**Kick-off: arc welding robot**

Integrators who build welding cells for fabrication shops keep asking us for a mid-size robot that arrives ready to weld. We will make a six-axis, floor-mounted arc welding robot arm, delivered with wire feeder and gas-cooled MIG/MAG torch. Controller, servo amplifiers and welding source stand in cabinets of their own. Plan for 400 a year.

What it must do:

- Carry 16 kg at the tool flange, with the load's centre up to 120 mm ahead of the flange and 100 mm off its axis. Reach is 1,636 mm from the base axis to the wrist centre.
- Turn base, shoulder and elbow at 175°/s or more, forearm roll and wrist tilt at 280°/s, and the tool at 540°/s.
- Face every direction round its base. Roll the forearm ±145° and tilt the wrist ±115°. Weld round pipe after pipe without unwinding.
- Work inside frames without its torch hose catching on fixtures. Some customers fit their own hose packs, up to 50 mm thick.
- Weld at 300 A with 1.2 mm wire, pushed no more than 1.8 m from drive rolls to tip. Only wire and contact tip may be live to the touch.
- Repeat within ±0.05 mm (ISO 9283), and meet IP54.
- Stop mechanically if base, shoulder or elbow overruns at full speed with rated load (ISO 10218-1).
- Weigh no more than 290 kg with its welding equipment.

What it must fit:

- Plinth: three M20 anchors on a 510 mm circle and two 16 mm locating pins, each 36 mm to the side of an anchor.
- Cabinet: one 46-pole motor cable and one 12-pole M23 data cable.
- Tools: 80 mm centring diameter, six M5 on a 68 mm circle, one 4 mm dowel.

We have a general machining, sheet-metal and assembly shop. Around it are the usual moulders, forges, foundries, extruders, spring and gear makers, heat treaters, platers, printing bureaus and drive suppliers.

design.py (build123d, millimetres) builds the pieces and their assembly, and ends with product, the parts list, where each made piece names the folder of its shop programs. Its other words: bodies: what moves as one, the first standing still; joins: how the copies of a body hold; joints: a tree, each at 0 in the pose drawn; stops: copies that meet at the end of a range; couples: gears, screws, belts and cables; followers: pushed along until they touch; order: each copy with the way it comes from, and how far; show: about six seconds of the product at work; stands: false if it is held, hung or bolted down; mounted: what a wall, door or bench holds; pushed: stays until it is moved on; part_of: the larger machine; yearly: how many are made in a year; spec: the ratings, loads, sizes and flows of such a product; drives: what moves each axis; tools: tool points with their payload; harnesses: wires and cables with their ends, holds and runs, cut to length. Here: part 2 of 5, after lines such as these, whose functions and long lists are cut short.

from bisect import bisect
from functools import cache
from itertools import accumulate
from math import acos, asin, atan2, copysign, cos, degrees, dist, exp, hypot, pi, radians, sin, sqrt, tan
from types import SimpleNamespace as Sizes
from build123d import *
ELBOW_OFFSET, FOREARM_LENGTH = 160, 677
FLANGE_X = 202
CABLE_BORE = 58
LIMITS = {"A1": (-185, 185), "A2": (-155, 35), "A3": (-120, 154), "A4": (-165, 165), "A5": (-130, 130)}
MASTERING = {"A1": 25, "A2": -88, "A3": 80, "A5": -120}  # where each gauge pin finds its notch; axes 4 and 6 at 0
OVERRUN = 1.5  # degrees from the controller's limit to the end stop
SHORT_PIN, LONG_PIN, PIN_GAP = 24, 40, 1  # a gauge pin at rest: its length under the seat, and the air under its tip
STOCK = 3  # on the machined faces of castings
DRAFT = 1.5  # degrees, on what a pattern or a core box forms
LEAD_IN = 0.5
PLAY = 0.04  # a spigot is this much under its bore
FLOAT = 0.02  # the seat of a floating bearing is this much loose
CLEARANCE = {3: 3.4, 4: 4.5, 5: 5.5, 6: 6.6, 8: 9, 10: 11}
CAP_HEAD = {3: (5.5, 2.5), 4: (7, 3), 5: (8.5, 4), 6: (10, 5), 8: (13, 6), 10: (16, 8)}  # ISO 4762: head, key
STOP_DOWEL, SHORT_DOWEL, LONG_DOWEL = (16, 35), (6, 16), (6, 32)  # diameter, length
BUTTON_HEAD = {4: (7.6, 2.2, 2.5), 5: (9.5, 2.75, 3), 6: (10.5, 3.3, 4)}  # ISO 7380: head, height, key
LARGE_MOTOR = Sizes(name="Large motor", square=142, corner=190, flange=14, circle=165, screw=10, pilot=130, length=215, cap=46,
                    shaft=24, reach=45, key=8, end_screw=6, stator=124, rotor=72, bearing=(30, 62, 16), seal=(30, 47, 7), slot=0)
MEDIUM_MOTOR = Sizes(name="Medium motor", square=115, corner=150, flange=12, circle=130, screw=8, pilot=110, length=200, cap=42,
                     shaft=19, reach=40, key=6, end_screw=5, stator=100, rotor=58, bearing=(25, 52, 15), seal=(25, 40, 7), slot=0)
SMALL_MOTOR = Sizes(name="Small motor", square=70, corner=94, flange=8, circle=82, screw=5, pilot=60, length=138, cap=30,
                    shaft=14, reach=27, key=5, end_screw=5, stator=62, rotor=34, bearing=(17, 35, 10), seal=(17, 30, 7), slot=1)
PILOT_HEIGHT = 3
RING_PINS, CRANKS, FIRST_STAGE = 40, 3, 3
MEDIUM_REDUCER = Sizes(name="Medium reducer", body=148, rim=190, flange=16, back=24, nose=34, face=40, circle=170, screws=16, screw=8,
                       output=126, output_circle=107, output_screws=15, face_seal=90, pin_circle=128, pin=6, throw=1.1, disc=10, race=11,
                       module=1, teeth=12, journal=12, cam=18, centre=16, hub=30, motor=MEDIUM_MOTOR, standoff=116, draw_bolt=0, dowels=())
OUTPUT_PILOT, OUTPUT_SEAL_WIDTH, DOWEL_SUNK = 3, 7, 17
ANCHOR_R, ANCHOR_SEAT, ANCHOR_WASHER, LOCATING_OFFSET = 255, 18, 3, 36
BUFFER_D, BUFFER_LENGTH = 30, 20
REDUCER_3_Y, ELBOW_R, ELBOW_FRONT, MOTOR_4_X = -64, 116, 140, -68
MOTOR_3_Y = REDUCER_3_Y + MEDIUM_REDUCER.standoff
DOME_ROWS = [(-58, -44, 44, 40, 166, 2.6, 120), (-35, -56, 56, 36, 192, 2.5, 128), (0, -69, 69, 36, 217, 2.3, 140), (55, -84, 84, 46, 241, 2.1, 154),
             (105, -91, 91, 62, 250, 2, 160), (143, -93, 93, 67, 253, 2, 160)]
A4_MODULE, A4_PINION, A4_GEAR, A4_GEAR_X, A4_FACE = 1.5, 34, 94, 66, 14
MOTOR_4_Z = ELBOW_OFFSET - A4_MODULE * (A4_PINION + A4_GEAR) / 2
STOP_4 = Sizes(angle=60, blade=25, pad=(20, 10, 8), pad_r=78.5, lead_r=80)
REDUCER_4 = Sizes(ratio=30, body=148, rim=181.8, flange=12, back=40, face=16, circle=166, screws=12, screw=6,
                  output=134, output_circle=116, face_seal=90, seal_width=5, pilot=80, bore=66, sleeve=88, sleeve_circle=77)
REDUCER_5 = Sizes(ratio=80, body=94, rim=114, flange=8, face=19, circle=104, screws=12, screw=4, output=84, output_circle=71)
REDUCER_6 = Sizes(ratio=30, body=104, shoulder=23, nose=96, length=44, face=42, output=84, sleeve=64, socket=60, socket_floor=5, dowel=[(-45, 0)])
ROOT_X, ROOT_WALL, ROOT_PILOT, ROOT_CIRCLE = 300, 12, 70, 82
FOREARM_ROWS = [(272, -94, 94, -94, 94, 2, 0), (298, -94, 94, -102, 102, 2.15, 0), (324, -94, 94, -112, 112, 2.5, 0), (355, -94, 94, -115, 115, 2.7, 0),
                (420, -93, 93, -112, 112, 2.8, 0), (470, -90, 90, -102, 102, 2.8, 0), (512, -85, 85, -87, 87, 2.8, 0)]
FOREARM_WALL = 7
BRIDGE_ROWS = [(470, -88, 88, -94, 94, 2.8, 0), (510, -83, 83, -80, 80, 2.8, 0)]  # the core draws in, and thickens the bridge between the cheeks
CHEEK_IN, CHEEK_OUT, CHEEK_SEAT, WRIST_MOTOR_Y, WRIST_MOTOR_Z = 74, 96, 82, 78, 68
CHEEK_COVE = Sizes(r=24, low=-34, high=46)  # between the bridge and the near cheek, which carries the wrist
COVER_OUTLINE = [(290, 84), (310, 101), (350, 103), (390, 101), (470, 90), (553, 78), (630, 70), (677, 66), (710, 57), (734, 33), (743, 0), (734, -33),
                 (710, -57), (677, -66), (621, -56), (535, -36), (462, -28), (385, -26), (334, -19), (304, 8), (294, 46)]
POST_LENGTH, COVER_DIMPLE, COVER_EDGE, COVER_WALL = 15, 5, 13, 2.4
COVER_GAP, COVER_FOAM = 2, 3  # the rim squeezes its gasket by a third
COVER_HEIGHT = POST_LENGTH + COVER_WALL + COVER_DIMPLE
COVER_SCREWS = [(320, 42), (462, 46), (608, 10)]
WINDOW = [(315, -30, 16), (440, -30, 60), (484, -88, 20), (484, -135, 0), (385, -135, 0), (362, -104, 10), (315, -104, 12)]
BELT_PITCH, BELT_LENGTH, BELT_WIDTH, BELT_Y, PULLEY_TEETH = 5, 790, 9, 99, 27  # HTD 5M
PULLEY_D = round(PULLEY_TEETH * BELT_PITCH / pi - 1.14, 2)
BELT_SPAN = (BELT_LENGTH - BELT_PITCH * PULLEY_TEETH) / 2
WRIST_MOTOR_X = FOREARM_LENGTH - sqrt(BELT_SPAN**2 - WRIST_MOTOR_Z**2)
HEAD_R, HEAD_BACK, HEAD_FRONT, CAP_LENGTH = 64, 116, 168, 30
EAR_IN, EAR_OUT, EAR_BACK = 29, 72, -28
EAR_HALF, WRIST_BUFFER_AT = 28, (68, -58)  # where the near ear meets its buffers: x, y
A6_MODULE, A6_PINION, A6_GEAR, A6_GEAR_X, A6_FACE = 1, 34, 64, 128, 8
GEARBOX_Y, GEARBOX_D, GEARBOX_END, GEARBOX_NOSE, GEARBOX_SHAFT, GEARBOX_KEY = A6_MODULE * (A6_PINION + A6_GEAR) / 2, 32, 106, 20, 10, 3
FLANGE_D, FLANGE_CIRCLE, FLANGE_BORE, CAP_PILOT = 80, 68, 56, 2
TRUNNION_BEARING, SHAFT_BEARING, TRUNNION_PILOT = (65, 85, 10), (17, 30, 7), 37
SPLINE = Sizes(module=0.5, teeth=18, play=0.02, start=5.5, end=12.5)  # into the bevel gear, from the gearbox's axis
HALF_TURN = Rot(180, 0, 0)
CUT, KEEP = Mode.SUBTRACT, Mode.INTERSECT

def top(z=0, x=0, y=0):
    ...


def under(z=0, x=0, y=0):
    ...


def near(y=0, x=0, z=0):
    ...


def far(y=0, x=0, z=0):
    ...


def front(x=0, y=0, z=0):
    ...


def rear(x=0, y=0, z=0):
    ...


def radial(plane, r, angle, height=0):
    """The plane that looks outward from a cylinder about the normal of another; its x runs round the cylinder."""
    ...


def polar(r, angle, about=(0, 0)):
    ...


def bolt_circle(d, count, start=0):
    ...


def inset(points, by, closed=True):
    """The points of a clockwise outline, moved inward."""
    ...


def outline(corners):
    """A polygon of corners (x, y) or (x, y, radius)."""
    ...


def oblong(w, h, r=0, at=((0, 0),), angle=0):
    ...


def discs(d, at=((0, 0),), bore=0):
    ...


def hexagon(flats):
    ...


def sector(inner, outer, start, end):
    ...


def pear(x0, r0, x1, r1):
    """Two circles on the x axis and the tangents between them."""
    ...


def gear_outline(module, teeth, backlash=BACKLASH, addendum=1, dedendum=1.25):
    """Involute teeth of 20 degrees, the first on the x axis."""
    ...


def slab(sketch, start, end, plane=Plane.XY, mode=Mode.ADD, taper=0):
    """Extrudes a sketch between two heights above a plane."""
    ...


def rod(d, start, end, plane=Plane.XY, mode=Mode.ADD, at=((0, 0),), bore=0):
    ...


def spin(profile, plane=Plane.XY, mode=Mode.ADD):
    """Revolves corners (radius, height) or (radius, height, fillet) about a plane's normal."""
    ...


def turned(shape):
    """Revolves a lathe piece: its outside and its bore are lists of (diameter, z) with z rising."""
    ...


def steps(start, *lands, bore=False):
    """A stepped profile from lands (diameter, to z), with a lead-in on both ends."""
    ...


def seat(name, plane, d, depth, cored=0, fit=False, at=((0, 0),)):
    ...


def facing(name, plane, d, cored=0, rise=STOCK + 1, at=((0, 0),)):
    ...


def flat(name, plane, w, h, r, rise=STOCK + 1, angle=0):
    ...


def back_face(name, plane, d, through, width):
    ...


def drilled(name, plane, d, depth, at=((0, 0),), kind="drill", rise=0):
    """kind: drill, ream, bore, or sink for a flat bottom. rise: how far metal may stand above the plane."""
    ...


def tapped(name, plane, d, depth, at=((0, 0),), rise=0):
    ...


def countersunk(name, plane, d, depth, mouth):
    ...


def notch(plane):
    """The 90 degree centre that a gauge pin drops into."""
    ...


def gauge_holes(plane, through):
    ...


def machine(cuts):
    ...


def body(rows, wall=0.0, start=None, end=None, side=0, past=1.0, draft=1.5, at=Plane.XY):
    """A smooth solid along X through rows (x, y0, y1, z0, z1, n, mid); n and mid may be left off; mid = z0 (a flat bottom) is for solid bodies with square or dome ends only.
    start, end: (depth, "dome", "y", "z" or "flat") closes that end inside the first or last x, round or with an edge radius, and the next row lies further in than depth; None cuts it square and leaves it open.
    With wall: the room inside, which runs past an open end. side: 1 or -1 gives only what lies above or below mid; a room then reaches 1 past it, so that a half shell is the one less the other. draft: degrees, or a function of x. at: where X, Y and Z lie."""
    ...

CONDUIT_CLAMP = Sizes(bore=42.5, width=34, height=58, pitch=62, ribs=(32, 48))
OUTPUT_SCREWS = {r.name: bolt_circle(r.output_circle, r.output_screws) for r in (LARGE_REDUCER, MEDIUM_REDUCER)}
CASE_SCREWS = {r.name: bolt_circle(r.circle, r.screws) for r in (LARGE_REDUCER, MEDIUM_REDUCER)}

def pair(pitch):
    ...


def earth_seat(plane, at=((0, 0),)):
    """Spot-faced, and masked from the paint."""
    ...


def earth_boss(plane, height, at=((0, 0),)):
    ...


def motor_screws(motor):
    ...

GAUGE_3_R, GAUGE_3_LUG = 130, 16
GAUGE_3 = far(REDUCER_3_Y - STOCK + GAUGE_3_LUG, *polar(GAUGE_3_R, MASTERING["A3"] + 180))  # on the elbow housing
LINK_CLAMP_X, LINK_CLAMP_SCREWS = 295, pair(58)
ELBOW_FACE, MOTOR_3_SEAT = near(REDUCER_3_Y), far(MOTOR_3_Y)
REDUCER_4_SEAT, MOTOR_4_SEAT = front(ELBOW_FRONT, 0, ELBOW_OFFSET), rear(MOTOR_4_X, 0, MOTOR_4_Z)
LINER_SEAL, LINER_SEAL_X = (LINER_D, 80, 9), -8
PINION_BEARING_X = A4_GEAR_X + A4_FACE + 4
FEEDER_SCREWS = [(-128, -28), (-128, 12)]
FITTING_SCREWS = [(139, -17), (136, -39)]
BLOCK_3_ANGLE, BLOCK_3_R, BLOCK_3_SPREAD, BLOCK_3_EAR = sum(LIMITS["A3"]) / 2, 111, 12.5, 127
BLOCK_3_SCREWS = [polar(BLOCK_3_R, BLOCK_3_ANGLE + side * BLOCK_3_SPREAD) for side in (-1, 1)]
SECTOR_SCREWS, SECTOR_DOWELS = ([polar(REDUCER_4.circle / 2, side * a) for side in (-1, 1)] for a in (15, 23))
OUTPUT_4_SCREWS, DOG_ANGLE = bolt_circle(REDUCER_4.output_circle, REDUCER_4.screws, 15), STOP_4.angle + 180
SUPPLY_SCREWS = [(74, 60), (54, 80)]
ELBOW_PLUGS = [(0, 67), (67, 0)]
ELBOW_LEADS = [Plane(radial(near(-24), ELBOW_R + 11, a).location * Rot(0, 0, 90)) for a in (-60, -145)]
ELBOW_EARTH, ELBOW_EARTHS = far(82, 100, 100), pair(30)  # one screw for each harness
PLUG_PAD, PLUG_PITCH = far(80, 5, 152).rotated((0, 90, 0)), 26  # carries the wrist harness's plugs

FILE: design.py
ELBOW_CUTS = [
    facing("face for reducer 3", ELBOW_FACE, 2 * ELBOW_R + 1, 136),
    flat("pad for the feeder", near(REDUCER_3_Y, -120, -9), 86, 52, 11, angle=90),
    flat("pad for the conduit", near(REDUCER_3_Y, 124, -29), 76, 68, 11, angle=90),
    seat("seat of reducer 3", ELBOW_FACE, MEDIUM_REDUCER.body, MEDIUM_REDUCER.back + 0.5, 120, True),
    tapped("case screws 3", ELBOW_FACE, 8, 16, CASE_SCREWS["Medium reducer"]),
    tapped("brackets", ELBOW_FACE, 8, 17, FEEDER_SCREWS + FITTING_SCREWS),
    flat("ear for the buffer block", near(REDUCER_3_Y, *polar(-5, BLOCK_3_ANGLE + 90, polar(BLOCK_3_R + 3, BLOCK_3_ANGLE))), 124, 36, 11, 8, BLOCK_3_ANGLE + 90),
    tapped("buffer block", ELBOW_FACE, 8, 20, BLOCK_3_SCREWS),
    drilled("dowel of the buffer block", ELBOW_FACE, STOP_DOWEL[0], DOWEL_SUNK, [polar(BLOCK_3_R, BLOCK_3_ANGLE)], "ream"),
    facing("face for motor 3", MOTOR_3_SEAT, 156, 98),
    flat("pad for the supply bracket", far(MOTOR_3_Y, 59, -65), 62, 46, 11, angle=-45),
    seat("pilot of motor 3", MOTOR_3_SEAT, MEDIUM_MOTOR.pilot, 6, 98, True),
    tapped("screws of motor 3 and supply bracket", MOTOR_3_SEAT, 8, 15, motor_screws(MEDIUM_MOTOR) + SUPPLY_SCREWS),
    earth_seat(ELBOW_EARTH, ELBOW_EARTHS),
    flat("pad for the plug holder", PLUG_PAD, 60, 30, 11),
    drilled("seat of gauge 3", GAUGE_3, 22, 0, kind="sink", rise=STOCK),
    facing("face for reducer 4", REDUCER_4_SEAT, 192, 136),
    seat("seat of reducer 4", REDUCER_4_SEAT, REDUCER_4.body, ELBOW_FRONT - A4_GEAR_X + 3, 136, True),
    tapped("case screws 4", REDUCER_4_SEAT, 6, 15, bolt_circle(REDUCER_4.circle, REDUCER_4.screws, 15)),
    drilled("dowels of the gauge holder", REDUCER_4_SEAT, LONG_DOWEL[0], 9, SECTOR_DOWELS, "ream"),
    flat("face for motor 4", MOTOR_4_SEAT, 72, 72, 8),
    seat("pilot of motor 4", MOTOR_4_SEAT, SMALL_MOTOR.pilot, 14, 50, True),
    drilled("seat of the pinion's floating bearing", rear(PINION_BEARING_X, 0, MOTOR_4_Z), 24 + FLOAT, 7, kind="bore", rise=2),
    facing("mouth of the cable bore", rear(LINER_SEAL_X - LINER_SEAL[2], 0, ELBOW_OFFSET), 84, 56, 44),
    seat("seat of the liner's seal", rear(LINER_SEAL_X - LINER_SEAL[2], 0, ELBOW_OFFSET), *LINER_SEAL[1:], 56, True),
]
ELBOW_JIG = [
    tapped("screws of motor 4", MOTOR_4_SEAT, 5, 10, motor_screws(SMALL_MOTOR)),
    countersunk("lead-in for the pinion's bearing", rear(PINION_BEARING_X - 1, 0, MOTOR_4_Z), 21, 4, 27),
    *gauge_holes(GAUGE_3, GAUGE_3_LUG + 2),
    tapped("earth screws", ELBOW_EARTH, 6, 12, ELBOW_EARTHS),
    tapped("plug holder", PLUG_PAD, 5, 9, pair(PLUG_PITCH)),
    *[tapped("lead clamp", plane, 6, 12.5) for plane in ELBOW_LEADS],
    drilled("oil ways", MOTOR_3_SEAT, 8.5, 40, ELBOW_PLUGS),
    tapped("oil plugs", MOTOR_3_SEAT, 10, 13, ELBOW_PLUGS),
]


@cache
def elbow_room():
    """The oil room round both input stages"""
    with BuildPart() as room:
        spin([(0, -38), (ELBOW_R - 14, -38, 5), (ELBOW_R - 13, -6, 12), (52, 28), (0, 28)], far())
        slab(discs(MEDIUM_REDUCER.body - 2 * STOCK + 1), -MEDIUM_REDUCER.back - 4, 30, ELBOW_FACE, taper=DRAFT)
        slab(oblong(100, 140, 6, [(MOTOR_4_X - 32, MOTOR_4_Z + 22)]), -60, 42, near(), CUT)  # the wall round motor 4
        slab(discs(92), -40, MOTOR_3_Y, far(), taper=DRAFT)
        slab(discs(MEDIUM_MOTOR.pilot - 2 * STOCK), -8, 30, MOTOR_3_SEAT, taper=DRAFT)
        rod(57, MOTOR_4_X - 20, PINION_BEARING_X - 1, front(0, 0, MOTOR_4_Z))
        slab(oblong(32, 34, 5, [(0, 30)]), 18, A4_GEAR_X, front(0, 0, MOTOR_4_Z))
        spin([(0, -80), (34, -80), (34, 0), (48, 2, 5), (71, 56, 20), (71, ELBOW_FRONT + 20), (0, ELBOW_FRONT + 20)], front(0, 0, ELBOW_OFFSET))
    return room.part


@cache
def elbow_skin():
    with BuildPart() as skin:
        face, back = REDUCER_3_Y - STOCK, MOTOR_3_Y + STOCK
        spin([(0, face), (ELBOW_R, face), (ELBOW_R, -44, 3), (ELBOW_R - 4, -40), (ELBOW_R - 4, 0, 20), (79, 30, 10), (77, back), (0, back)], far())
        slab(outline([(-90, -48), (-142, -44, 12), (-142, 26, 12), (-90, 30)]), -24, STOCK, ELBOW_FACE)
        slab(outline([(90, -60), (147, -51, 12), (153, -6, 12), (100, -3)]), -24, STOCK, ELBOW_FACE)
        slab(sector(90, BLOCK_3_EAR, BLOCK_3_ANGLE - 26, BLOCK_3_ANGLE + 26), -32, STOCK, ELBOW_FACE)
        slab(oblong(58, 42, 13, [(59, -65)], 45), 0, -back, near(), taper=DRAFT)
        spin([(0, 20), (37, 20), (37, PINION_BEARING_X + 19, 14), (0, PINION_BEARING_X + 23)], front(0, 0, MOTOR_4_Z))
        add(body(DOME_ROWS))
        for plane, r in ((ELBOW_FACE, ELBOW_R + 2), (MOTOR_3_SEAT, 80)):
            spin([(0, STOCK), (r, STOCK), (r + 20, 40), (0, 40)], plane, CUT)
        for plane in ELBOW_LEADS:
            slab(oblong(24, 36, 6), -22, 0, plane, taper=3)
        earth_boss(ELBOW_EARTH, 25, ELBOW_EARTHS)
        slab(oblong(50, 22, 6), -25, STOCK, PLUG_PAD, taper=3)
        slab(oblong(40, 26, 13, [polar(7, -MASTERING["A3"])], -MASTERING["A3"]), -GAUGE_3_LUG, 2, GAUGE_3)
        slab(oblong(78, 78, 10), -24, STOCK, MOTOR_4_SEAT)
        slab(oblong(74, 110, 8, [(0, -18)]), STOCK, 80, MOTOR_4_SEAT, CUT)
    return skin.part


@cache
def elbow_casting():
    with BuildPart() as housing:
        add(elbow_skin())
        add(elbow_room(), mode=CUT)
    return housing.part


def make_elbow_housing():
    with BuildPart() as housing:
        add(elbow_casting())
        machine(ELBOW_CUTS + ELBOW_JIG)
    return housing.part


# ================================================================ Forearm
SIDES = (Location(), HALF_TURN)  # the near cheek drives axis 5, the far one axis 6
ROOT_SCREWS = [polar(ROOT_CIRCLE / 2, a + b) for a in (0, 180) for b in (54, 78, 102, 126)]
ROOT_DOWEL = [(-42, 0)]  # carries the mastering notch's direction on to the forearm
REDUCER_5_SEAT = near(-CHEEK_SEAT, FOREARM_LENGTH)
TRUNNION_Y = 80
ROOT_LEAD = Plane(front(ROOT_X).location * Rot(0, 0, 60) * Pos(66, 0) * HALF_TURN)
FOREARM_EARTH = rear(ROOT_X, *polar(70, -45))
GAUGE_5 = near(CHEEK_IN - PIN_GAP - SHORT_PIN, 80, 46)  # on the wrist body
NOTCH_5 = Plane(Pos(FOREARM_LENGTH, 0, 0) * Rot(0, MASTERING["A5"], 0) * GAUGE_5.offset(-PIN_GAP - SHORT_PIN).location)
WRIST_BUFFERS = [Plane(Pos(FOREARM_LENGTH, 0, 0) * Rot(0, limit + side * OVERRUN, 0) * Pos(*WRIST_BUFFER_AT, -side * (EAR_HALF + BUFFER_LENGTH)) * Rot(90 - 90 * side, 0, 0))
                 for side, limit in zip((-1, 1), LIMITS["A5"])]


def on_side(side, plane):
    return Plane(side * plane.location)


FOREARM_CUTS = [
    *[cut for side in SIDES for cut in (
        flat("cheek", on_side(side, near(-CHEEK_OUT, 516, 18)), 490, 204, 42),
        seat("pilot of the motor, with room to tension the belt", on_side(side, near(-CHEEK_OUT, WRIST_MOTOR_X, WRIST_MOTOR_Z)), SMALL_MOTOR.pilot + 3, 28, 50),
        back_face("face for the motor", on_side(side, near(-WRIST_MOTOR_Y, WRIST_MOTOR_X, WRIST_MOTOR_Z)), SMALL_MOTOR.corner + 3, SMALL_MOTOR.pilot + 3, 6),
        tapped("motor screws", on_side(side, near(-CHEEK_OUT, WRIST_MOTOR_X, WRIST_MOTOR_Z)), 5, 20, motor_screws(SMALL_MOTOR)),
        tapped("cover posts", on_side(side, near(-CHEEK_OUT)), 5, 10, COVER_SCREWS))],
    seat("recess for reducer 5", near(-CHEEK_OUT, FOREARM_LENGTH), REDUCER_5.rim + 2, CHEEK_OUT - CHEEK_SEAT, 70),
    seat("seat of reducer 5", REDUCER_5_SEAT, REDUCER_5.body, 10, 70, True),
    tapped("case screws 5", REDUCER_5_SEAT, 4, 10, bolt_circle(REDUCER_5.circle, REDUCER_5.screws)),
    seat("seat of the trunnion's floating bearing", far(CHEEK_OUT, FOREARM_LENGTH), TRUNNION_BEARING[1] + FLOAT, CHEEK_OUT - TRUNNION_Y + 1, 70, True),
    seat("lip under that bearing", far(TRUNNION_Y - 1, FOREARM_LENGTH), TRUNNION_BEARING[1] - 4, 7, 70),
    facing("face for the hollow shaft", rear(ROOT_X), 102, 60),
    facing("seat of the lead clamp", ROOT_LEAD, 36),
    facing("bare seat of the earth lug", FOREARM_EARTH, 24),
    seat("pilot of the hollow shaft", rear(ROOT_X), ROOT_PILOT, ROOT_WALL + 8, 60, True),
    back_face("face for the root screws", rear(ROOT_X + ROOT_WALL), ROOT_CIRCLE + 14, ROOT_PILOT, 6),
    drilled("root screws", rear(ROOT_X), 6.6, ROOT_WALL + 1, ROOT_SCREWS),
    drilled("dowel of the hollow shaft", rear(ROOT_X), SHORT_DOWEL[0] + FLOAT, ROOT_WALL + 1, ROOT_DOWEL, "ream"),
]
FOREARM_JIG = [tapped("lead clamp", ROOT_LEAD, 6, 19), tapped("earth screw", FOREARM_EARTH, 6, 19), notch(NOTCH_5), *[tapped("buffer", plane, 8, 10) for plane in WRIST_BUFFERS],
               *[drilled("vent", on_side(side, radial(front(496), 100, -68)), 13, 36) for side in SIDES]]


def cover_wire(by, y):
    """The outline of a drive cover, moved inward, in the plane at y."""
    closed = COVER_OUTLINE + COVER_OUTLINE[:1]
    run = [0, *accumulate(hypot(b[0] - a[0], b[1] - a[1]) for a, b in zip(closed, closed[1:]))]
    return Wire([Edge.make_spline([Vector(x, y, z) for x, z in inset(COVER_OUTLINE, by)], periodic=True, parameters=run)])


@cache
def forearm_room():
    with BuildPart() as room:
        add(body([(ROOT_X + ROOT_WALL + STOCK + 1, -94, 94, -106, 106, 2.3, 0), *FOREARM_ROWS[3:-2], *BRIDGE_ROWS], FOREARM_WALL, end=(16, "flat"), draft=0))
        slab(oblong(600, 300, at=[(400, 0)]), -CHEEK_IN, CHEEK_IN, near(), KEEP)
    return room.part


@cache
def forearm_casting():
    with BuildPart() as cheek:
        add(Solid.make_loft([cover_wire(-3, 6 - CHEEK_IN), cover_wire(-1.8, -CHEEK_OUT - 9)], True))
        slab(oblong(600, 400, at=[(500, 0)]), CHEEK_IN, CHEEK_OUT + STOCK, near(), KEEP)
    with BuildPart() as forearm:
        add(body(FOREARM_ROWS, end=(16, "flat"), draft=0))
        for side in SIDES:
            add(side * cheek.part)
        add(forearm_room(), mode=CUT)
        for side in SIDES:
            plane = on_side(side, near())
            slab(outline(WINDOW), -CHEEK_IN, 70, plane, CUT)
            slab(outline(WINDOW), 70, 110, plane, CUT, -2)
            slab(oblong(80, 40, at=[(WINDOW[0][0] + 44, y) for y in (-55, 55)]), -WINDOW[-1][1] - 4, 130, on_side(side, under()), CUT)
            for d, at in ((SMALL_MOTOR.pilot - 5, (WRIST_MOTOR_X, WRIST_MOTOR_Z)), (73, (FOREARM_LENGTH, 0))):
                slab(discs(d, [at]), 60, 110, plane, CUT, -2)
        # The far cheek only steadies the wrist, and has a pocket under its belt; the near one is solid and coved
        slab(outline([(478, -14, 8), (594, -34, 8), (594, 60, 8), (478, 76, 8)]), CHEEK_OUT + STOCK, CHEEK_IN + 8, far(), CUT, 3)
        r, corner = CHEEK_COVE.r, top(0, FOREARM_ROWS[-1][0] - 0.5, -CHEEK_IN - 0.5)
        slab(outline([(0, 0, r), (0, r + 1), (-10, r + 1), (-10, -2), (r + 1, -2), (r + 1, 0)]), CHEEK_COVE.low, CHEEK_COVE.high, corner)
        # Wedge for the buffers of axis 5
        upper, lower = ([(p.X, p.Z, 3) for corner in ((-18, 0, 0), (18, 0, 0), (18, 0, -17)) for p in [plane.from_local_coords(corner)]] for plane in WRIST_BUFFERS)
        slab(outline(upper + lower[::-1]), -WRIST_BUFFER_AT[1] - BUFFER_D / 2, CHEEK_IN + 1, near())
        slab(oblong(136, 66, 33, angle=90), 495, 540, front(), CUT)
        spin([(0, 260), (87, 260), (86, ROOT_X - STOCK, 2), (ROOT_PILOT / 2 - STOCK, ROOT_X - STOCK), (ROOT_PILOT / 2 - STOCK, 330), (0, 330)], front(), CUT)
        slab(oblong(54, 26, 13, [(63, 0)], 90), ROOT_X - 10, ROOT_X + 24, front(), CUT)  # passes the motor leads with their plugs
    return forearm.part


def make_forearm():
    with BuildPart() as forearm:
        add(forearm_casting())
        machine(FOREARM_CUTS + FOREARM_JIG)
    return forearm.part


@cache
def cover_form(wall=0):
    """The outside of a drive cover, or with a wall its inside, from a little below its rim."""
    skirt, r = COVER_HEIGHT - COVER_EDGE, COVER_EDGE - wall
    sections = [(wall - 0.1 * (skirt - height), height) for height in (-7, -3, 1, 4, 7)]
    sections += [(COVER_EDGE - r * cos(radians(a)), skirt + r * sin(radians(a))) for a in range(10, 90, 15)]
    floor = CHEEK_OUT + POST_LENGTH + COVER_WALL - wall
    with BuildPart() as form:
        add(Solid.make_loft([cover_wire(by, -CHEEK_OUT - height) for by, height in sections]))
        for x, z in COVER_SCREWS:
            spin([(0, floor), (6 + wall / 2, floor, 1 + wall), (12 + wall / 2, floor + 8), (0, floor + 8)], near(0, x, z), CUT)
    return form.part


def make_drive_cover():
    with BuildPart() as cover:
        add(cover_form())
        add(cover_form(COVER_WALL), mode=CUT)
        split(bisect_by=near(-CHEEK_OUT - COVER_GAP))
        rod(CLEARANCE[5], CHEEK_OUT, 130, near(), CUT, COVER_SCREWS)
    return cover.part


def in_arcs(wire, spans):
    """A closed smooth outline as pairs of tangent arcs."""
    arcs = []
    for k in range(spans):
        (p, u), (q, v) = ((wire @ (i / spans), wire % (i / spans)) for i in (k, k + 1))
        chord = q - p
        a, b = (atan2(chord.cross(t).Z, chord.dot(t)) for t in (u, v))
        joint = (p + q) / 2 + Vector(0, 0, 1).cross(chord) * tan((a - b) / 4) / 2
        arcs += [Edge.make_tangent_arc(p, u, joint), Edge.make_tangent_arc(q, -v, joint)]
    return Face(Wire(arcs))


def make_cover_gasket():
    with BuildPart() as gasket:
        for by, mode in ((-1.5, Mode.ADD), (5, CUT)):
            slab(in_arcs(near().to_local_coords(cover_wire(by, 0)), 36), 0, COVER_FOAM, mode=mode)
    return gasket.part


# ================================================================ Wrist body
EAR_ROWS = [(x, EAR_IN, EAR_OUT, -half, half, n, 0) for x, half, n in ((EAR_BACK - STOCK - 1, 27, 4), (18, 27, 4), (60, EAR_HALF, 3), (95, 27, 2.6), (130, 31, 2.4), (HEAD_FRONT + STOCK + 1, 32, 2.4))]
WRIST_SCREWS = [polar(REDUCER_5.output_circle / 2, a + b) for a in (0, 180) for b in (68, 90, 112)]
TRUNNION_SCREWS = [(x, z) for x in (-8, 8) for z in (-23, 23)]
CAP_ANGLES = [a + b for a in (0, 180) for b in (36, 72, 108, 144)]
CAP_SCREWS = [polar(57, a) for a in CAP_ANGLES]
GEARBOX_SCREWS, COUPLING_SCREWS = [(0, -22), (0, 22)], [(0, -44), (0, 44)]
EAR_SEAT = -CHEEK_SEAT + REDUCER_5.face
EAR_WEB = 22
REDUCER_6_X = HEAD_FRONT - CAP_PILOT - REDUCER_6.shoulder
GEAR_SEAL, GEAR_SEAL_X = (REDUCER_6.socket, 72, 8), 118
PINION_6_X = A6_GEAR_X - 1
WRIST_PLUG = radial(front(), HEAD_R + 1, 55, 134)  # for grease

WRIST_CUTS = [
    facing("face for the cap", front(HEAD_FRONT), 156, 90),
    seat("seat of reducer 6", front(HEAD_FRONT), REDUCER_6.body, HEAD_FRONT - REDUCER_6_X, 62, True),
    seat("room for the gear and its seal", front(REDUCER_6_X), GEAR_SEAL[1], REDUCER_6_X - GEAR_SEAL_X, 48, True),
    seat("cable bore", front(GEAR_SEAL_X), CABLE_BORE, 7, 48),
    seat("room for the pinion", front(HEAD_FRONT, GEARBOX_Y), A6_MODULE * (A6_PINION + 4), HEAD_FRONT - PINION_6_X + 1),
    drilled("dowel of reducer 6", front(REDUCER_6_X), 4, 6, REDUCER_6.dowel, "ream"),
    drilled("pilot of the gearbox", front(PINION_6_X - 1, GEARBOX_Y), GEARBOX_NOSE, PINION_6_X - GEARBOX_END, kind="bore"),
    facing("face of the near ear", near(EAR_SEAT - 2), 106, rise=9),
    seat("pilot of reducer 5", near(EAR_SEAT - 2), REDUCER_5.output, 2, fit=True),
    drilled("output screws 5", near(EAR_SEAT), 5.5, EAR_WEB + STOCK + 1, WRIST_SCREWS),
    drilled("seat of gauge 5", GAUGE_5, 18, 0, kind="sink", rise=STOCK),
    facing("face for the trunnion", far(EAR_OUT), 72),
    seat("pilot of the trunnion", far(EAR_OUT), TRUNNION_PILOT, 4, fit=True),
    drilled("way of the axis 6 shaft", far(EAR_OUT), 24, 13, kind="sink"),
    tapped("trunnion screws", far(EAR_OUT), 5, 12, TRUNNION_SCREWS),
    drilled("seats of the output screws", far(EAR_SEAT + EAR_WEB), 10, 0, WRIST_SCREWS, "sink", STOCK + 1),
    flat("face for the gearbox", rear(EAR_BACK, GEARBOX_Y), 72, 56, 11, angle=90),
    drilled("seat of the gearbox", rear(EAR_BACK, GEARBOX_Y), GEARBOX_D + 0.1, GEARBOX_END - EAR_BACK + 1, kind="sink"),
    tapped("gearbox screws", rear(EAR_BACK, GEARBOX_Y), 4, 9, GEARBOX_SCREWS),
    drilled("seats of the rotary coupling", rear(HEAD_BACK), 18, 0, COUPLING_SCREWS, "sink", STOCK + 1),
]

WRIST_JIG = [
    tapped("cap screws", front(HEAD_FRONT), 5, 12, CAP_SCREWS),
    tapped("screws of the rotary coupling", rear(HEAD_BACK), 5, 14, COUPLING_SCREWS),
    drilled("grease way", WRIST_PLUG, 8.5, 31),
    tapped("grease plug", WRIST_PLUG, 10, 13),
    *gauge_holes(GAUGE_5, SHORT_PIN),
]


def draft_to(x0, x1, y0, y1):
    """Keeps what lies within a rectangle whose sides lean in, both ways from z = 0."""
    with BuildPart() as drafted:
        for end in (-70, 70):
            slab(outline([(x0, y0), (x1, y0), (x1, y1), (x0, y1)]), 0, end, taper=DRAFT)
    add(drafted.part, mode=KEEP)


@cache
def wrist_skin():
    with BuildPart() as skin:
        spin([(0, HEAD_BACK - 3), (HEAD_R - 4, HEAD_BACK - 3, 14), (HEAD_R, 146, 40), (HEAD_R, HEAD_FRONT + STOCK + 2), (0, HEAD_FRONT + STOCK + 2)], front())
        draft_to(HEAD_BACK - 2.8, 200, -90, 90)
        for side in SIDES:
            add(side * body(EAR_ROWS))
        spin([(0, 44), (30, 44, 4), (30, EAR_OUT + STOCK + 1), (0, EAR_OUT + STOCK + 1)], far())
        draft_to(EAR_BACK - STOCK, HEAD_FRONT + STOCK + 0.8, -90, EAR_OUT + STOCK)
        with BuildPart():
            spin([(0, -EAR_SEAT - EAR_WEB - 4), (49, -EAR_SEAT - EAR_WEB - 4, 7), (50, -EAR_SEAT + 4 + STOCK), (0, -EAR_SEAT + 4 + STOCK)], near())
            draft_to(-60, 60, EAR_SEAT - 3 - STOCK, EAR_SEAT + EAR_WEB + STOCK)
        with BuildPart():
            slab(outline([(-13, -36), (13, -36), (10.5, 11, 10), (-10.5, 11, 10)]), -24, 4, GAUGE_5)
            draft_to(60, 100, GAUGE_5.origin.Y - 2.5, EAR_OUT - 0.5)
        slab(discs(30), -7, 0, WRIST_PLUG, taper=38)
    return skin.part


def wrist_room():
    bore, gear, reducer = (size / 2 - STOCK for size in (CABLE_BORE, GEAR_SEAL[1], REDUCER_6.body))
    with BuildPart() as room:
        spin([(0, 100), (bore, 100), (bore, GEAR_SEAL_X + STOCK), (gear, GEAR_SEAL_X + STOCK), (gear, REDUCER_6_X + STOCK), (reducer, REDUCER_6_X + STOCK), (reducer, 180), (0, 180)], front())
    return room.part


@cache
def wrist_casting():
    with BuildPart() as wrist:
        add(wrist_skin())
        add(wrist_room(), mode=CUT)
    return wrist.part


def make_wrist_body():
    with BuildPart() as wrist:
        add(wrist_casting())
        machine(WRIST_CUTS + WRIST_JIG)
    return wrist.part


# ================================================================ Standard parts
def make_cap_screw(d, length):
    head, key = CAP_HEAD[d]
    with BuildPart() as screw:
        spin([(0, -length), (d / 2 - 0.4, -length), (d / 2, 0.4 - length), (d / 2, 0), (head / 2, 0), (head / 2, 0.9 * d), (head / 2 - 0.09 * d, d), (0, d)])
        slab(hexagon(key), 0.45 * d, d, mode=CUT)
    return screw.part


def make_button_screw(d, length):
    head, height, key = BUTTON_HEAD[d]
    with BuildPart() as screw:
        spin([(0, -length), (d / 2 - 0.4, -length), (d / 2, 0.4 - length), (d / 2, 0), (head / 2, 0), (head / 2, 0.15 * height), (0.45 * head, 0.4 * height), (0.21 * head, height), (0, height)])
        slab(hexagon(key), 0.4 * height, height, mode=CUT)
    return screw.part


def make_set_screw(d, length):
    with BuildPart() as screw:
        spin([(0, -length), (d / 2 - 0.6, -length), (d / 2, 0.6 - length), (d / 2, 0), (0, 0)])
        slab(hexagon(d / 2), -3, 0, mode=CUT)
    return screw.part


def make_anchor_bolt():
    with BuildPart() as bolt:
        slab(hexagon(30), 0, 12.5)
        spin([(0, 0), (18, 0), (18, 10.3), (15, 12.5), (0, 12.5)], mode=KEEP)
        rod(20, -ANCHOR_SEAT - ANCHOR_WASHER, 0)  # an M20 x 55, drawn without the 34 mm that are in the cell's foundation
    return bolt.part


def make_ring(bore, outside, width):
    """A washer, a sleeve, or a bearing or one of its rings."""
    with BuildPart() as ring:
        rod(outside, 0, width, bore=bore)
    return ring.part


def make_dowel(d, length):
    with BuildPart() as pin:
        turned(Sizes(outside=steps(0, (d, length)), bore=None))
    return pin.part


def make_inner_ring(bore, outside, width, balls=0):
    """balls: how far their row, drawn as one rib, reaches into the outer ring."""
    with BuildPart() as ring:
        race = bore + 0.32 * (outside - bore)
        rod(race, 0, width, bore=bore)
        rod(race + 2 * balls, 0.3 * width, 0.7 * width, bore=bore)
    return ring.part


def make_outer_ring(bore, outside, width, balls=0):
    with BuildPart() as ring:
        race = bore + 0.32 * (outside - bore) + 0.1
        rod(outside, 0, width, bore=race)
        rod(race + 2 * balls, 0.3 * width - 0.05, 0.7 * width + 0.05, mode=CUT)
    return ring.part


def make_lip_seal(bore, outside, width, preload=0.6):
    """The lip is drawn free, inside the shaft's diameter."""
    with BuildPart() as seal:
        r, big, lip = bore / 2, outside / 2, bore / 2 - preload
        spin([(r + 1, 0), (big, 0), (big, width), (big - 1.5, width), (big - 1.5, 1.5), (r + 2.2, 1.5), (r + 2.2, width - 1), (r + 0.8, width - 1), (lip, width - 2), (lip, width - 2.5), (r + 0.6, width - 3.5)])
    return seal.part


def make_o_ring(bore, cord):
    with BuildPart() as ring:
        Torus((bore + cord) / 2, cord / 2)
    return ring.part


def make_clinch_nut():
    with BuildPart() as nut:
        spin([(3, -0.9), (4.35, -0.9), (4.35, 0), (5.5, 0), (5.5, 4), (3, 4)])
    return nut.part


def make_hex_spacer(d, flats, length):
    with BuildPart() as spacer:
        slab(hexagon(flats), 0, length)
        rod(d, -d - 2, 0)
        rod(d, length - 2 * d - 1, length, mode=CUT)
    return spacer.part


def make_oil_plug():
    with BuildPart() as plug:
        spin([(0, -10), (5, -10), (5, 0), (7.5, 0), (7.5, 4, 1), (0, 4)])
        slab(hexagon(5), -1, 4, mode=CUT)
    return plug.part


def make_drain_plug():
    """Seals in its taper thread, and lies flush behind the drum"""
    with BuildPart() as plug:
        spin([(0, -16), (3, -16), (3, -8), (5, -8), (5, 0), (0, 0)])
        slab(hexagon(5), -4, 0, mode=CUT)
    return plug.part


def make_gauge_cartridge(pin):
    """With the cap off, a dial gauge screwed on pushes the sprung pin out by up to 5."""
    with BuildPart() as gauge:
        spin([(0, -pin), (1.5, 1.5 - pin), (1.5, -8), (4, -8), (4, 0), (5, 0), (5, 8), (8, 8), (8, 17, 2), (0, 17)])
        slab(hexagon(14), 0, 5)
    return gauge.part


def make_buffer(length):
    with BuildPart() as buffer:
        spin([(0, -8), (4, -8), (4, 0), (BUFFER_D / 2, 0), (BUFFER_D / 2, length, 3), (0, length)])
    return buffer.part


CLAMP_GRIP, LINK_CLAMP_Z = 41, 34


def make_tube_clamp(c, half):
    """Base or cap: the conduit is laid in, and two screws draw the cap down on it."""
    with BuildPart() as clamp:
        across = far(0, 0, c.height / 2)
        slab(oblong(c.pitch + 13, c.width, 5), 0, CLAMP_GRIP)
        rod(c.height - 2, -c.width / 2 + 2, c.width / 2 - 2, across)
        for rib in c.ribs:
            rod(c.bore + 6, 0, rib, across)
            rod(c.bore + 11, rib - 5, rib, across)
        rod(c.bore, -c.height, c.height, across, CUT)
        rod(CLEARANCE[6], 0, CLAMP_GRIP, mode=CUT, at=pair(c.pitch))
        rod(12, CLAMP_GRIP, c.height, mode=CUT, at=pair(c.pitch))
        split(bisect_by=top(c.height / 2), keep=half)
    return clamp.part


def make_link_clamp(half):
    """Two screws from outside the link arm draw the cap down on conduit and base."""
    with BuildPart() as clamp:
        slab(oblong(72, 28, 4), 0, LINK_CLAMP_Z + 14)
        rod(56, -13, 13, near(0, 0, LINK_CLAMP_Z))
        rod(CONDUIT_CLAMP.bore, -15, 15, near(0, 0, LINK_CLAMP_Z), CUT)
        rod(6 if half == Keep.TOP else CLEARANCE[6], 0, 60, mode=CUT, at=LINK_CLAMP_SCREWS)
        split(bisect_by=top(LINK_CLAMP_Z), keep=half)
    return clamp.part


FITTING = Sizes(knee=top(16).rotated((0, 45, 0)), floor=14, height=38, bore=30, screws=bolt_circle(70, 4, 45), ears=pair(60), ear=8)
FITTING_EARS = Plane(FITTING.knee.location * far(0, 0, 32).location)


def make_conduit_fitting(half):
    """Two shells that close round the laid harness. Two screws draw them together, and each has two in the bracket."""
    f, leg = FITTING, FITTING.floor - 1
    start = f.knee.origin.Z - leg
    with BuildPart() as fitting:
        slab(oblong(62, 62, 7), 0, 6)
        rod(f.bore, 0, start, mode=CUT)
        spin([(f.bore / 2, leg), (27, leg), (27, f.height, 2), (f.bore / 2, f.height)], f.knee)
        slab(oblong(70, 10, 5), -f.ear, f.ear, FITTING_EARS)
        bend = Axis((leg / tan(pi / 8), 0, start), (0, 1, 0))
        revolve((top(start) * discs(48)).faces(), bend, 45)
        revolve((top(start) * discs(f.bore)).faces(), bend, 45, mode=CUT)
        rod(CONDUIT_CLAMP.bore, f.floor, f.height, f.knee, CUT)
        rod(5, 0, 6, mode=CUT, at=f.screws)
        rod(CLEARANCE[4] if half == Keep.TOP else 4, -f.ear, f.ear, FITTING_EARS, CUT, f.ears)
        split(bisect_by=far(), keep=half)
    return fitting.part


def make_motor_socket():
    """Bulkhead housing of size 24B with its insert and locking levers"""
    with BuildPart() as socket:
        slab(oblong(140, 43, 4), 0, 5)
        slab(oblong(120, 43, 6), 5, 28)
        slab(oblong(110, 34, 3), -18, 0)
        slab(oblong(110, 34, 3), 16, 28, mode=CUT)
        slab(oblong(70, 5, 2, [(0, -24), (0, 24)]), 12, 40)
        rod(2.5, 16, 26, at=[(8 * i, 7 * j - 10.5) for i in range(-5, 6) for j in range(4)])
        rod(CLEARANCE[4], 0, 5, mode=CUT, at=MOTOR_SOCKET_SCREWS)
    return socket.part


def make_data_socket():
    with BuildPart() as socket:
        slab(oblong(40, 40, 4), 0, 5)
        spin([(0, -14), (10, -14), (10, 1), (11.5, 1), (11.5, 24), (9.5, 24), (9.5, 12), (0, 12)])
        rod(CLEARANCE[4], 0, 5, mode=CUT, at=DATA_SOCKET_SCREWS)
    return socket.part


MOTOR_SOCKET_SCREWS, DATA_SOCKET_SCREWS = [(x, y) for x in (-65, 65) for y in (-16, 16)], bolt_circle(42, 4, 45)


# ================================================================ Servo motors
def motor_stations(m):
    """Where the parts begin along the shaft."""
    wide = m.bearing[2]
    brake = m.cap - m.length
    back = brake + 0.12 * m.length + 2
    seal = PILOT_HEIGHT - m.seal[2]
    return Sizes(resolver=10 - m.length, brake=brake, bearings=(back, seal - 2 - wide), stator=back + wide + 2, stator_end=seal - wide - 5, seal=seal)


def octagon(m, grow=0):
    half = m.square / 2 + grow
    short = (m.circle - CAP_HEAD[m.screw][0] - 3) / sqrt(2) - m.square / 2
    return outline([(sx * x, sy * y, 3) for sx, sy in ((1, 1), (-1, 1), (-1, -1), (1, -1)) for x, y in ((half, short), (short, half))[::sx * sy]])


def keyway(shaft, width, play=0.0):
    """A DIN 6885 key on the +x side of a shaft, or with play its way in the hub."""
    reach = shaft / 2 + 0.4 * width + play
    return oblong(reach, width, at=[(reach / 2, 0)])


def make_motor_housing(m):
    z, (journal, race, wide) = motor_stations(m), m.bearing
    with BuildPart() as housing:
        slab(oblong(m.square, m.square), -m.flange, 0)
        rod(m.corner, -m.flange, 0, mode=KEEP)
        slab(oblong(CLEARANCE[m.screw] + 2 * m.slot, CLEARANCE[m.screw], 9, motor_screws(m)) if m.slot else discs(CLEARANCE[m.screw], motor_screws(m)), -m.flange, 0, mode=CUT)
        slab(octagon(m, -1), z.brake, -m.flange)
        slab(octagon(m), -m.length, z.brake)
        chamfer(housing.faces().sort_by(Axis.Z)[0].edges(), 2)
        for seam in (m.cap / 5 - m.length, z.bearings[0], -2 * m.flange):  # between lid, brake housing, stator and end shield
            slab(discs(2 * m.corner) - octagon(m, -1.6), seam, seam + 0.8, mode=CUT)
        heads = [under(-m.length, *p) for p in bolt_circle(0.8 * m.square, 4, 45)] + [radial(top(), m.square / 2, a, z.brake - 8) for a in (90, 270)]
        for plane in heads:  # sunk screws
            rod(m.square / 14, -2, 0, plane, CUT, bore=m.square / 17)
            slab(hexagon(m.square / 35), -2, 0, plane, CUT)
        rod(m.pilot - PLAY, 0, PILOT_HEIGHT)
        rod(m.pilot, 0.3, 2.3, mode=CUT, bore=m.pilot - 2.4)
        if m is LARGE_MOTOR:  # cap over the shaft end by which the axis is turned by hand
            spin([(0, -m.length - 22), (18, -m.length - 22, 3), (18, -m.length), (0, -m.length)])
        spin([(0, 4 - m.length), (0.3 * m.stator, 4 - m.length), (0.3 * m.stator, z.brake), (m.stator / 2, z.brake), (m.stator / 2, z.bearings[0]), (race / 2, z.bearings[0]),
              (race / 2, z.stator - 2), (m.stator / 2, z.stator - 2), (m.stator / 2, z.bearings[1]), (race / 2, z.bearings[1]), (race / 2, z.seal - 2), (journal / 2 + 2, z.seal - 2),
              (journal / 2 + 2, z.seal), (m.seal[1] / 2, z.seal), (m.seal[1] / 2, PILOT_HEIGHT), (0, PILOT_HEIGHT)], mode=CUT)
    return housing.part


def make_motor_stator(m):
    z, head = motor_stations(m), m.stator / 9
    with BuildPart() as stator:
        rod(m.stator, z.stator + head, z.stator_end - head, bore=m.rotor + 2)
        rod(m.stator - 8, z.stator, z.stator_end, bore=m.rotor + 9)
        rod(m.rotor / 14, z.stator, z.stator_end, mode=CUT, at=bolt_circle(m.rotor + 2, 12))
    return stator.part


def make_motor_brake(m):
    """Coil body and counter plate, with the gap in which the rotor's friction disc runs."""
    z, r, big = motor_stations(m), m.bearing[0] / 2 + 2, m.stator / 2
    end = z.bearings[0] - 2
    with BuildPart() as brake:
        spin([(r, z.brake), (big, z.brake), (big, end), (r, end), (r, end - 2.7), (big - 4, end - 2.7), (big - 4, end - 6.3), (r, end - 6.3)])
    return brake.part


def make_motor_resolver(m):
    z = motor_stations(m)
    with BuildPart() as resolver:
        rod(0.6 * m.stator, z.resolver, z.resolver + 16, bore=m.bearing[0] + 7)
    return resolver.part


def make_motor_rotor(m):
    z, journal = motor_stations(m), m.bearing[0] - 0.06
    with BuildPart() as rotor:
        rod(journal, z.resolver, PILOT_HEIGHT)
        rod(journal + 6, z.resolver + 2, z.resolver + 14)
        rod(m.stator - 10, z.bearings[0] - 8, z.bearings[0] - 5)
        rod(journal + 5, z.stator - 1.9, z.bearings[1] - 0.1)
        rod(m.rotor, z.stator + m.stator / 9, z.stator_end - m.stator / 9)
        rod(m.shaft, PILOT_HEIGHT, m.reach)
        slab(keyway(m.shaft, m.key), PILOT_HEIGHT + 3, m.reach - 2)
        rod(m.end_screw, m.reach - 18, m.reach, mode=CUT)
    return rotor.part


SOCKET_RISE, SOCKET_REACH, SMALL_SOCKET = 36, 28, 14


def make_motor_connector(m):
    """A turnable M23 angle socket, its mouth toward +x; on the small motor a straight M17."""
    with BuildPart() as socket:
        if m is SMALL_MOTOR:
            spin([(0, 0), (11, 0), (11, 3), (8.5, 3), (8.5, SMALL_SOCKET), (7, SMALL_SOCKET), (7, 4), (5, 4), (5, SMALL_SOCKET - 1), (0, SMALL_SOCKET - 1)])
        else:
            slab(oblong(28, 28, 4), 0, 4)
            spin([(0, 0), (12, 0), (12, SOCKET_RISE + 14, 9), (0, SOCKET_RISE + 14)])
            rod(23, 0, SOCKET_REACH, front(0, 0, SOCKET_RISE))
            rod(19, SOCKET_REACH - 12, SOCKET_REACH, front(0, 0, SOCKET_RISE), CUT, bore=15)
    return socket.part


# ================================================================ Two-stage cycloidal reducers
def reducer_stations(r):
    disc = 3 - r.back + r.race
    return Sizes(bearings=(2 - r.back, disc + 2 * r.disc + 2), discs=(disc, disc + r.disc + 1), planets=r.face - 3 - 7 * r.module, seal=r.nose - 8,
                 cranks=bolt_circle(r.module * r.teeth * (1 + FIRST_STAGE), CRANKS, 90), posts=bolt_circle(0.6 * r.pin_circle, CRANKS, 30), post=0.22 * r.pin_circle)


def make_reducer_case(r):
    z = reducer_stations(r)
    with BuildPart() as case:
        turned(Sizes(outside=steps(-r.back, (r.body - PLAY, 0), (r.rim, r.flange), (r.body - 2, r.nose)),
                     bore=steps(-r.back, (r.body - 12, z.discs[0] - 1), (r.pin_circle + 1, z.bearings[1]), (r.body - 12, r.nose), bore=True)))
        rod(r.pin, z.discs[0], z.bearings[1] - 1, at=bolt_circle(r.pin_circle, RING_PINS))
        rod(r.body, -9, -5, mode=CUT, bore=r.body - 4.8)
        rod(CLEARANCE[r.screw], 0, r.flange, mode=CUT, at=CASE_SCREWS[r.name])
        for a in r.dowels:
            rod(STOP_DOWEL[0], r.flange - DOWEL_SUNK, r.flange, mode=CUT, at=[polar(r.circle / 2, a)])
    return case.part


def face_groove(r):
    """For the O-ring on the output face, inside the ring of screws."""
    rod(r.face_seal + 5.6, r.face - 1.6, r.face, mode=CUT, bore=r.face_seal)


def make_reducer_carrier(r):
    z, d = reducer_stations(r), r.output - PLAY
    with BuildPart() as carrier:
        rod(d, 0.5 - r.back, z.discs[0] - 0.3)
        rod(d + 5, 0.5 - r.back, z.bearings[0] - 0.05)
        rod(z.post, z.discs[0] - 1, z.bearings[1], at=z.posts)
        rod(d, z.bearings[1] - 0.7, r.face)
        rod(d + 5, z.bearings[1] + r.race + 0.05, z.bearings[1] + r.race + 2)
        chamfer(carrier.faces().sort_by(Axis.Z)[-1].edges(), LEAD_IN)
        rod(r.centre, -r.back, r.face, mode=CUT)
        rod(r.journal + 0.1, -r.back, r.face, mode=CUT, at=z.cranks)
        rod(r.module * (FIRST_STAGE * r.teeth + 2) + 2, z.planets - 1, r.face, mode=CUT, at=z.cranks)
        face_groove(r)
        rod(r.screw, r.face - 2.3 * r.screw, r.face, mode=CUT, at=OUTPUT_SCREWS[r.name])
    return carrier.part


def make_reducer_disc(r):
    """One lobe fewer than the ring has pins; the second disc is the first turned over."""
    z, count, rim = reducer_stations(r), 12 * (RING_PINS - 1), []
    for t in (360 * k / count for k in range(count)):
        pin = Vector(polar(r.pin_circle / 2, t))
        wobble = Vector(polar(r.throw, RING_PINS * t))
        rim.append(pin - wobble - (pin - wobble * RING_PINS).normalized() * (r.pin / 2 + 0.2))
    with BuildPart() as disc:
        slab(Face(Wire([Edge.make_three_point_arc(rim[k], rim[k + 1], rim[(k + 2) % count]) for k in range(0, count, 2)])), -r.disc / 2, r.disc / 2)
        for d, at in ((r.centre + 2 * r.throw, [(0, 0)]), (r.cam + 0.1, z.cranks), (z.post + 2 * r.throw + 1, z.posts)):
            rod(d, -r.disc, r.disc, mode=CUT, at=at)
    return disc.part


def make_reducer_crank(r):
    z, teeth = reducer_stations(r), FIRST_STAGE * r.teeth
    with BuildPart() as crank:
        rod(r.journal, 1 - r.back, z.planets)
        for side, start in zip((1, -1), z.discs):
            rod(r.cam, start - 0.2, start + r.disc + 0.2, at=[(side * r.throw, 0)])
        rod(r.cam + 2 * r.throw + 1, z.discs[1] - 0.9, z.discs[1] - 0.1)
        slab(Rot(0, 0, 180 / teeth) * gear_outline(r.module, teeth), z.planets, r.face - 3)
    return crank.part


def hub_screw(r):
    """A pinion too long for a draw bolt has a set screw, opposite the key."""
    return radial(top(), r.hub / 2, 180, r.motor.reach / 2 - r.standoff)


def make_reducer_pinion(r):
    m, z = r.motor, reducer_stations(r)
    start, end = PILOT_HEIGHT - r.standoff, m.reach - r.standoff
    with BuildPart() as pinion:
        rod(m.bearing[0], start, start + 1)
        rod(r.hub, start + 1, end + 7)
        rod(r.module * (r.teeth + 2), end, z.planets - 1)
        slab(gear_outline(r.module, r.teeth), z.planets - 1, r.face - 3)
        rod(m.shaft, start, end + 1, mode=CUT)
        slab(keyway(m.shaft, m.key, 0.3), start, end + 1, mode=CUT)
        if r.draw_bolt:
            rod(m.end_screw + 0.4, end, r.face, mode=CUT)
        else:
            rod(6, -7, 1, hub_screw(r), CUT)
    return pinion.part


# ================================================================ Wrist gearing
SLEEVE_SCREWS = [(a, 6) for a in (175, 90, 30)]  # of the upper half: angle from the far side, and distance from the housing
RIM_TAPS = [radial(top(), REDUCER_4.rim / 2, side * a, z) for a, z in SLEEVE_SCREWS for side in (-1, 1)]
WAVE_4_END = A4_GEAR_X + A4_FACE - 2 - ELBOW_FRONT


def make_reducer_4_case():
    r = REDUCER_4
    with BuildPart() as case:
        turned(Sizes(outside=steps(-r.back, (r.body - PLAY, 0), (r.rim, r.flange)), bore=steps(-r.back, (104, -34), (113, -18), (128, -8), (144, r.flange), bore=True)))
        rod(r.body, -16, -12, mode=CUT, bore=r.body - 4.8)
        rod(CLEARANCE[r.screw], 0, r.flange, mode=CUT, at=bolt_circle(r.circle, r.screws, 15))
        rod(CLEARANCE[6], 0, r.flange, mode=CUT, at=SECTOR_DOWELS)
        rod(SHORT_DOWEL[0], r.flange - 8, r.flange, top().rotated((0, 0, STOP_4.angle)), CUT, SECTOR_DOWELS)
        for plane in RIM_TAPS:
            rod(4, -9, 0, plane, CUT)
    return case.part


def make_reducer_4_flexspline():
    r = REDUCER_4
    with BuildPart() as output:
        turned(Sizes(outside=[(112, -32), (112, -7.5), (138, -7.5), (138, -6.05), (r.output, -6.05), (r.output, 5.05), (138, 5.05), (138, 6.5), (r.output, 6.5), (r.output, r.face)],
                     bore=[(109.5, -32), (109.5, -7.5), (r.bore, -7.5), (r.bore, r.face - 4), (r.pilot, r.face - 4), (r.pilot, r.face)]))
        rod(6, r.face - 13, r.face, mode=CUT, at=OUTPUT_4_SCREWS)
        face_groove(r)
    return output.part


def make_reducer_4_wave_generator():
    r = REDUCER_4
    with BuildPart() as wave:
        rod(r.sleeve - PLAY, WAVE_4_END, -10, bore=r.bore)
        for d, start, end in ((92, -42, -40.05), (92, -33.95, -31), (109.3, -31, -20)):
            rod(d, start, end, bore=r.bore)
        rod(4, WAVE_4_END, WAVE_4_END + 11, mode=CUT, at=bolt_circle(r.sleeve_circle, 6))
    return wave.part


PULLEY_HUB, SHAFT_END = 94, WRIST_MOTOR_Y + SMALL_MOTOR.reach


def pulley_seat(plane):
    """The keyed end that a driven pulley sits on, from the plane outward."""
    m = SMALL_MOTOR
    rod(m.shaft, 0, SHAFT_END - PULLEY_HUB, plane)
    slab(keyway(m.shaft, m.key), 1, SHAFT_END - PULLEY_HUB - 1, plane)
    rod(m.end_screw, -2, SHAFT_END - PULLEY_HUB, plane, CUT)


def make_reducer_5_case():
    r = REDUCER_5
    with BuildPart() as case:
        turned(Sizes(outside=steps(-10, (40, -r.flange), (r.rim, 0), (r.body - PLAY, 15)), bore=steps(-10, (26, -4), (63, 4), (91, 15), bore=True)))
        rod(CLEARANCE[r.screw], -r.flange, 0, mode=CUT, at=bolt_circle(r.circle, r.screws))
    return case.part


def make_reducer_5_flexspline():
    r, d = REDUCER_5, REDUCER_5.output - PLAY
    with BuildPart() as output:
        turned(Sizes(outside=[(62, -3), (62, 5), (87, 5), (87, 5.95), (d, 5.95), (d, 14.05), (87, 14.05), (87, 15), (d, 15), (d, r.face)],
                     bore=[(60, -3), (60, 5), (26, 5), (26, 13), (0, 13), (0, r.face)]))
        rod(5, r.face - 11, r.face, mode=CUT, at=WRIST_SCREWS)
    return output.part


def make_reducer_5_wave_generator():
    with BuildPart() as wave:
        rod(16.94, CHEEK_SEAT - PULLEY_HUB, 12)
        rod(20, -3.95, 6.95)
        rod(59.8, -3, 3)
        pulley_seat(under(CHEEK_SEAT - PULLEY_HUB))
    return wave.part


OUTPUT_6_SCREWS = bolt_circle(FLANGE_CIRCLE, 6, 30)


def make_reducer_6_case():
    r = REDUCER_6
    with BuildPart() as case:
        turned(Sizes(outside=steps(0, (r.body - PLAY, r.shoulder), (r.nose, r.length)), bore=steps(0, (76, 7), (83, 22), (92, r.length), bore=True)))
        rod(4 + PLAY, 0, 7, mode=CUT, at=r.dowel)
    return case.part


def make_reducer_6_flexspline():
    r = REDUCER_6
    with BuildPart() as output:
        turned(Sizes(outside=[(82, 9), (82, 28.5), (88, 28.5), (88, 29.95), (r.output, 29.95), (r.output, 40.05), (88, 40.05), (88, r.length)],
                     bore=[(80, 9), (80, 27), (FLANGE_BORE, 27), (FLANGE_BORE, r.face), (FLANGE_D + PLAY, r.face), (FLANGE_D + PLAY, r.length)]))
        rod(4, r.face - 11, r.face, mode=CUT, at=OUTPUT_6_SCREWS)
    return output.part


def make_reducer_6_wave_generator():
    r = REDUCER_6
    with BuildPart() as wave:
        for d, start, end in ((r.sleeve, -5, 26), (68, -1, 0.95), (68, 7.05, 10), (79.8, 10, 19)):
            rod(d, start, end, bore=FLANGE_BORE)
        rod(r.socket, -5, r.socket_floor, mode=CUT)
    return wave.part


def make_angle_gearbox_case():
    """Along z from axis 5; the input looks toward +x. The body carries the output bearings, and the nose pilots next to the pinion."""
    with BuildPart() as case:
        turned(Sizes(outside=steps(EAR_BACK - 5, (GEARBOX_D, GEARBOX_END), (GEARBOX_NOSE - PLAY, PINION_6_X - 2)), bore=None))
        slab(oblong(53, 18, 9, angle=90), EAR_BACK - 5, EAR_BACK)
        rod(27, -14, GEARBOX_END - 4, mode=CUT)
        rod(12.06, 0, PINION_6_X, mode=CUT)
        rod(16.06, 0, 20, front(), CUT)
        rod(CLEARANCE[4], EAR_BACK - 5, EAR_BACK, mode=CUT, at=GEARBOX_SCREWS)
    return case.part


def make_angle_gearbox_input():
    with BuildPart() as bevel:
        spin([(0, 3), (5.5, 3), (9.5, 7), (9.5, 9.4), (8, 9.4), (8, 13.5), (0, 13.5)], front())
        slab(gear_outline(SPLINE.module, SPLINE.teeth, 0, 1.2, 1), SPLINE.start - 0.5, 16, front().rotated((90, 0, 0)), CUT)
    return bevel.part


PINION_6_END = A6_GEAR_X + A6_FACE + 1


def make_angle_gearbox_output():
    r, end = GEARBOX_SHAFT / 2, PINION_6_END - 0.5
    with BuildPart() as shaft:
        spin([(0, 6.3), (3, 6.3), (7, 10.3), (7, 14), (6, 14), (6, PINION_6_X), (r, PINION_6_X), (r, end), (0, end)])
        for start in (20, GEARBOX_END - 12.1):
            rod(26.9, start, start + 8)
        slab(keyway(GEARBOX_SHAFT, GEARBOX_KEY), A6_GEAR_X, end - 0.5)
        rod(5, end - 13, end, mode=CUT)
    return shaft.part


def make_belt():
    """Round the driven pulley at the origin and the motor's on +x; teeth are drawn on the free spans."""
    r = PULLEY_D / 2 + 0.03
    with BuildPart() as belt:
        slab(pear(0, r + 1.7, BELT_SPAN, r + 1.7), 0, BELT_WIDTH)
        slab(pear(0, r, BELT_SPAN, r), 0, BELT_WIDTH, mode=CUT)
        rod(3, 0, BELT_WIDTH, at=[(run, side * (r - 0.5)) for side in (-1, 1) for run in range(15, int(BELT_SPAN) - 12, BELT_PITCH)])
    return belt.part


# ================================================================ Welding equipment that is bought
# The welding current: feeder's bar, hose, core and rotor of the coupling, power link, neck plug, conductor, diffuser, tip. Plastics and ceramic part all of these from the metal round them.
COUPLING_BACK, SENSOR_X, CONE_X, SENSOR_NOSE_X, SENSOR_PILOT = HEAD_BACK - 10, FLANGE_X + 16, 264, 270, 46
HOSE_END = COUPLING_BACK - 8  # the hose's rubber boot, which reaches on over the core's nipple, is not drawn
ROTOR_END, CONTACT_D, GAS_BORE, GAS_GROOVE = 214, 16, 8, 12.6
SOCKET_D, SOCKET_BACK, SOCKET_FLOOR, SOCKET_FACE, LINK_RING_X = 26, 274, 278, 288, 196
WIRE_LINER, WIRE_BORE, LINER_NIPPLE = 3.4, 1.8, 10  # for 1.2 wire
CONE_SCREWS, CONE_DOWEL, DRIVER_NOTCH = bolt_circle(56, 4, 45), [(28, 0)], (0, 25)


def make_rotary_coupling_stator():
    """The insulating housing; only this touches the wrist and its screws."""
    with BuildPart() as stator:
        slab(oblong(102, 16, 8, angle=90), COUPLING_BACK, HEAD_BACK - 4)
        rod(14, COUPLING_BACK, HEAD_BACK, at=COUPLING_SCREWS)
        rod(50, COUPLING_BACK, 185)
        rod(CLEARANCE[5], COUPLING_BACK, HEAD_BACK, mode=CUT, at=COUPLING_SCREWS)
        spin([(0, COUPLING_BACK), (8, COUPLING_BACK), (8, 124), (21, 124), (21, 181), (12.05, 181), (12.05, 185), (0, 185)], mode=CUT)
    return stator.part


def make_rotary_coupling_core():
    with BuildPart() as core:
        spin([(4, HOSE_END), (8, HOSE_END), (8, 124), (21, 124), (21, 181), (12.05, 181), (12.05, 175.1), (16.05, 175.1), (16.05, 129.9), (4, 129.9)])
        rod(LINER_NIPPLE, HOSE_END, HOSE_END + 11, mode=CUT)
    return core.part


def make_rotary_coupling_rotor():
    """Ends in a louvred contact, in which the power link's pin can slide by 4 either way"""
    with BuildPart() as rotor:
        turned(Sizes(outside=steps(130, (32, 175), (24, ROTOR_END)), bore=steps(130, (GAS_BORE, 188), (CONTACT_D, ROTOR_END), bore=True)))
    return rotor.part


def make_rotary_coupling_driver():
    """Insulates the rotor's stem; a notch in the insulating disc turns it by its tab"""
    with BuildPart() as driver:
        slab(oblong(4, 14, at=[(0, DRIVER_NOTCH[1] - 5)]), ROTOR_END - 6, ROTOR_END)
        rod(30, 186, ROTOR_END, bore=24)
    return driver.part


def make_power_link_pin():
    with BuildPart() as pin:
        d = CONTACT_D - PLAY
        turned(Sizes(outside=steps(192, (d, LINK_RING_X - 1.4), (GAS_GROOVE, LINK_RING_X + 1.4), (d, SENSOR_X)), bore=[(GAS_BORE, 192), (GAS_BORE, SENSOR_X)]))
    return pin.part
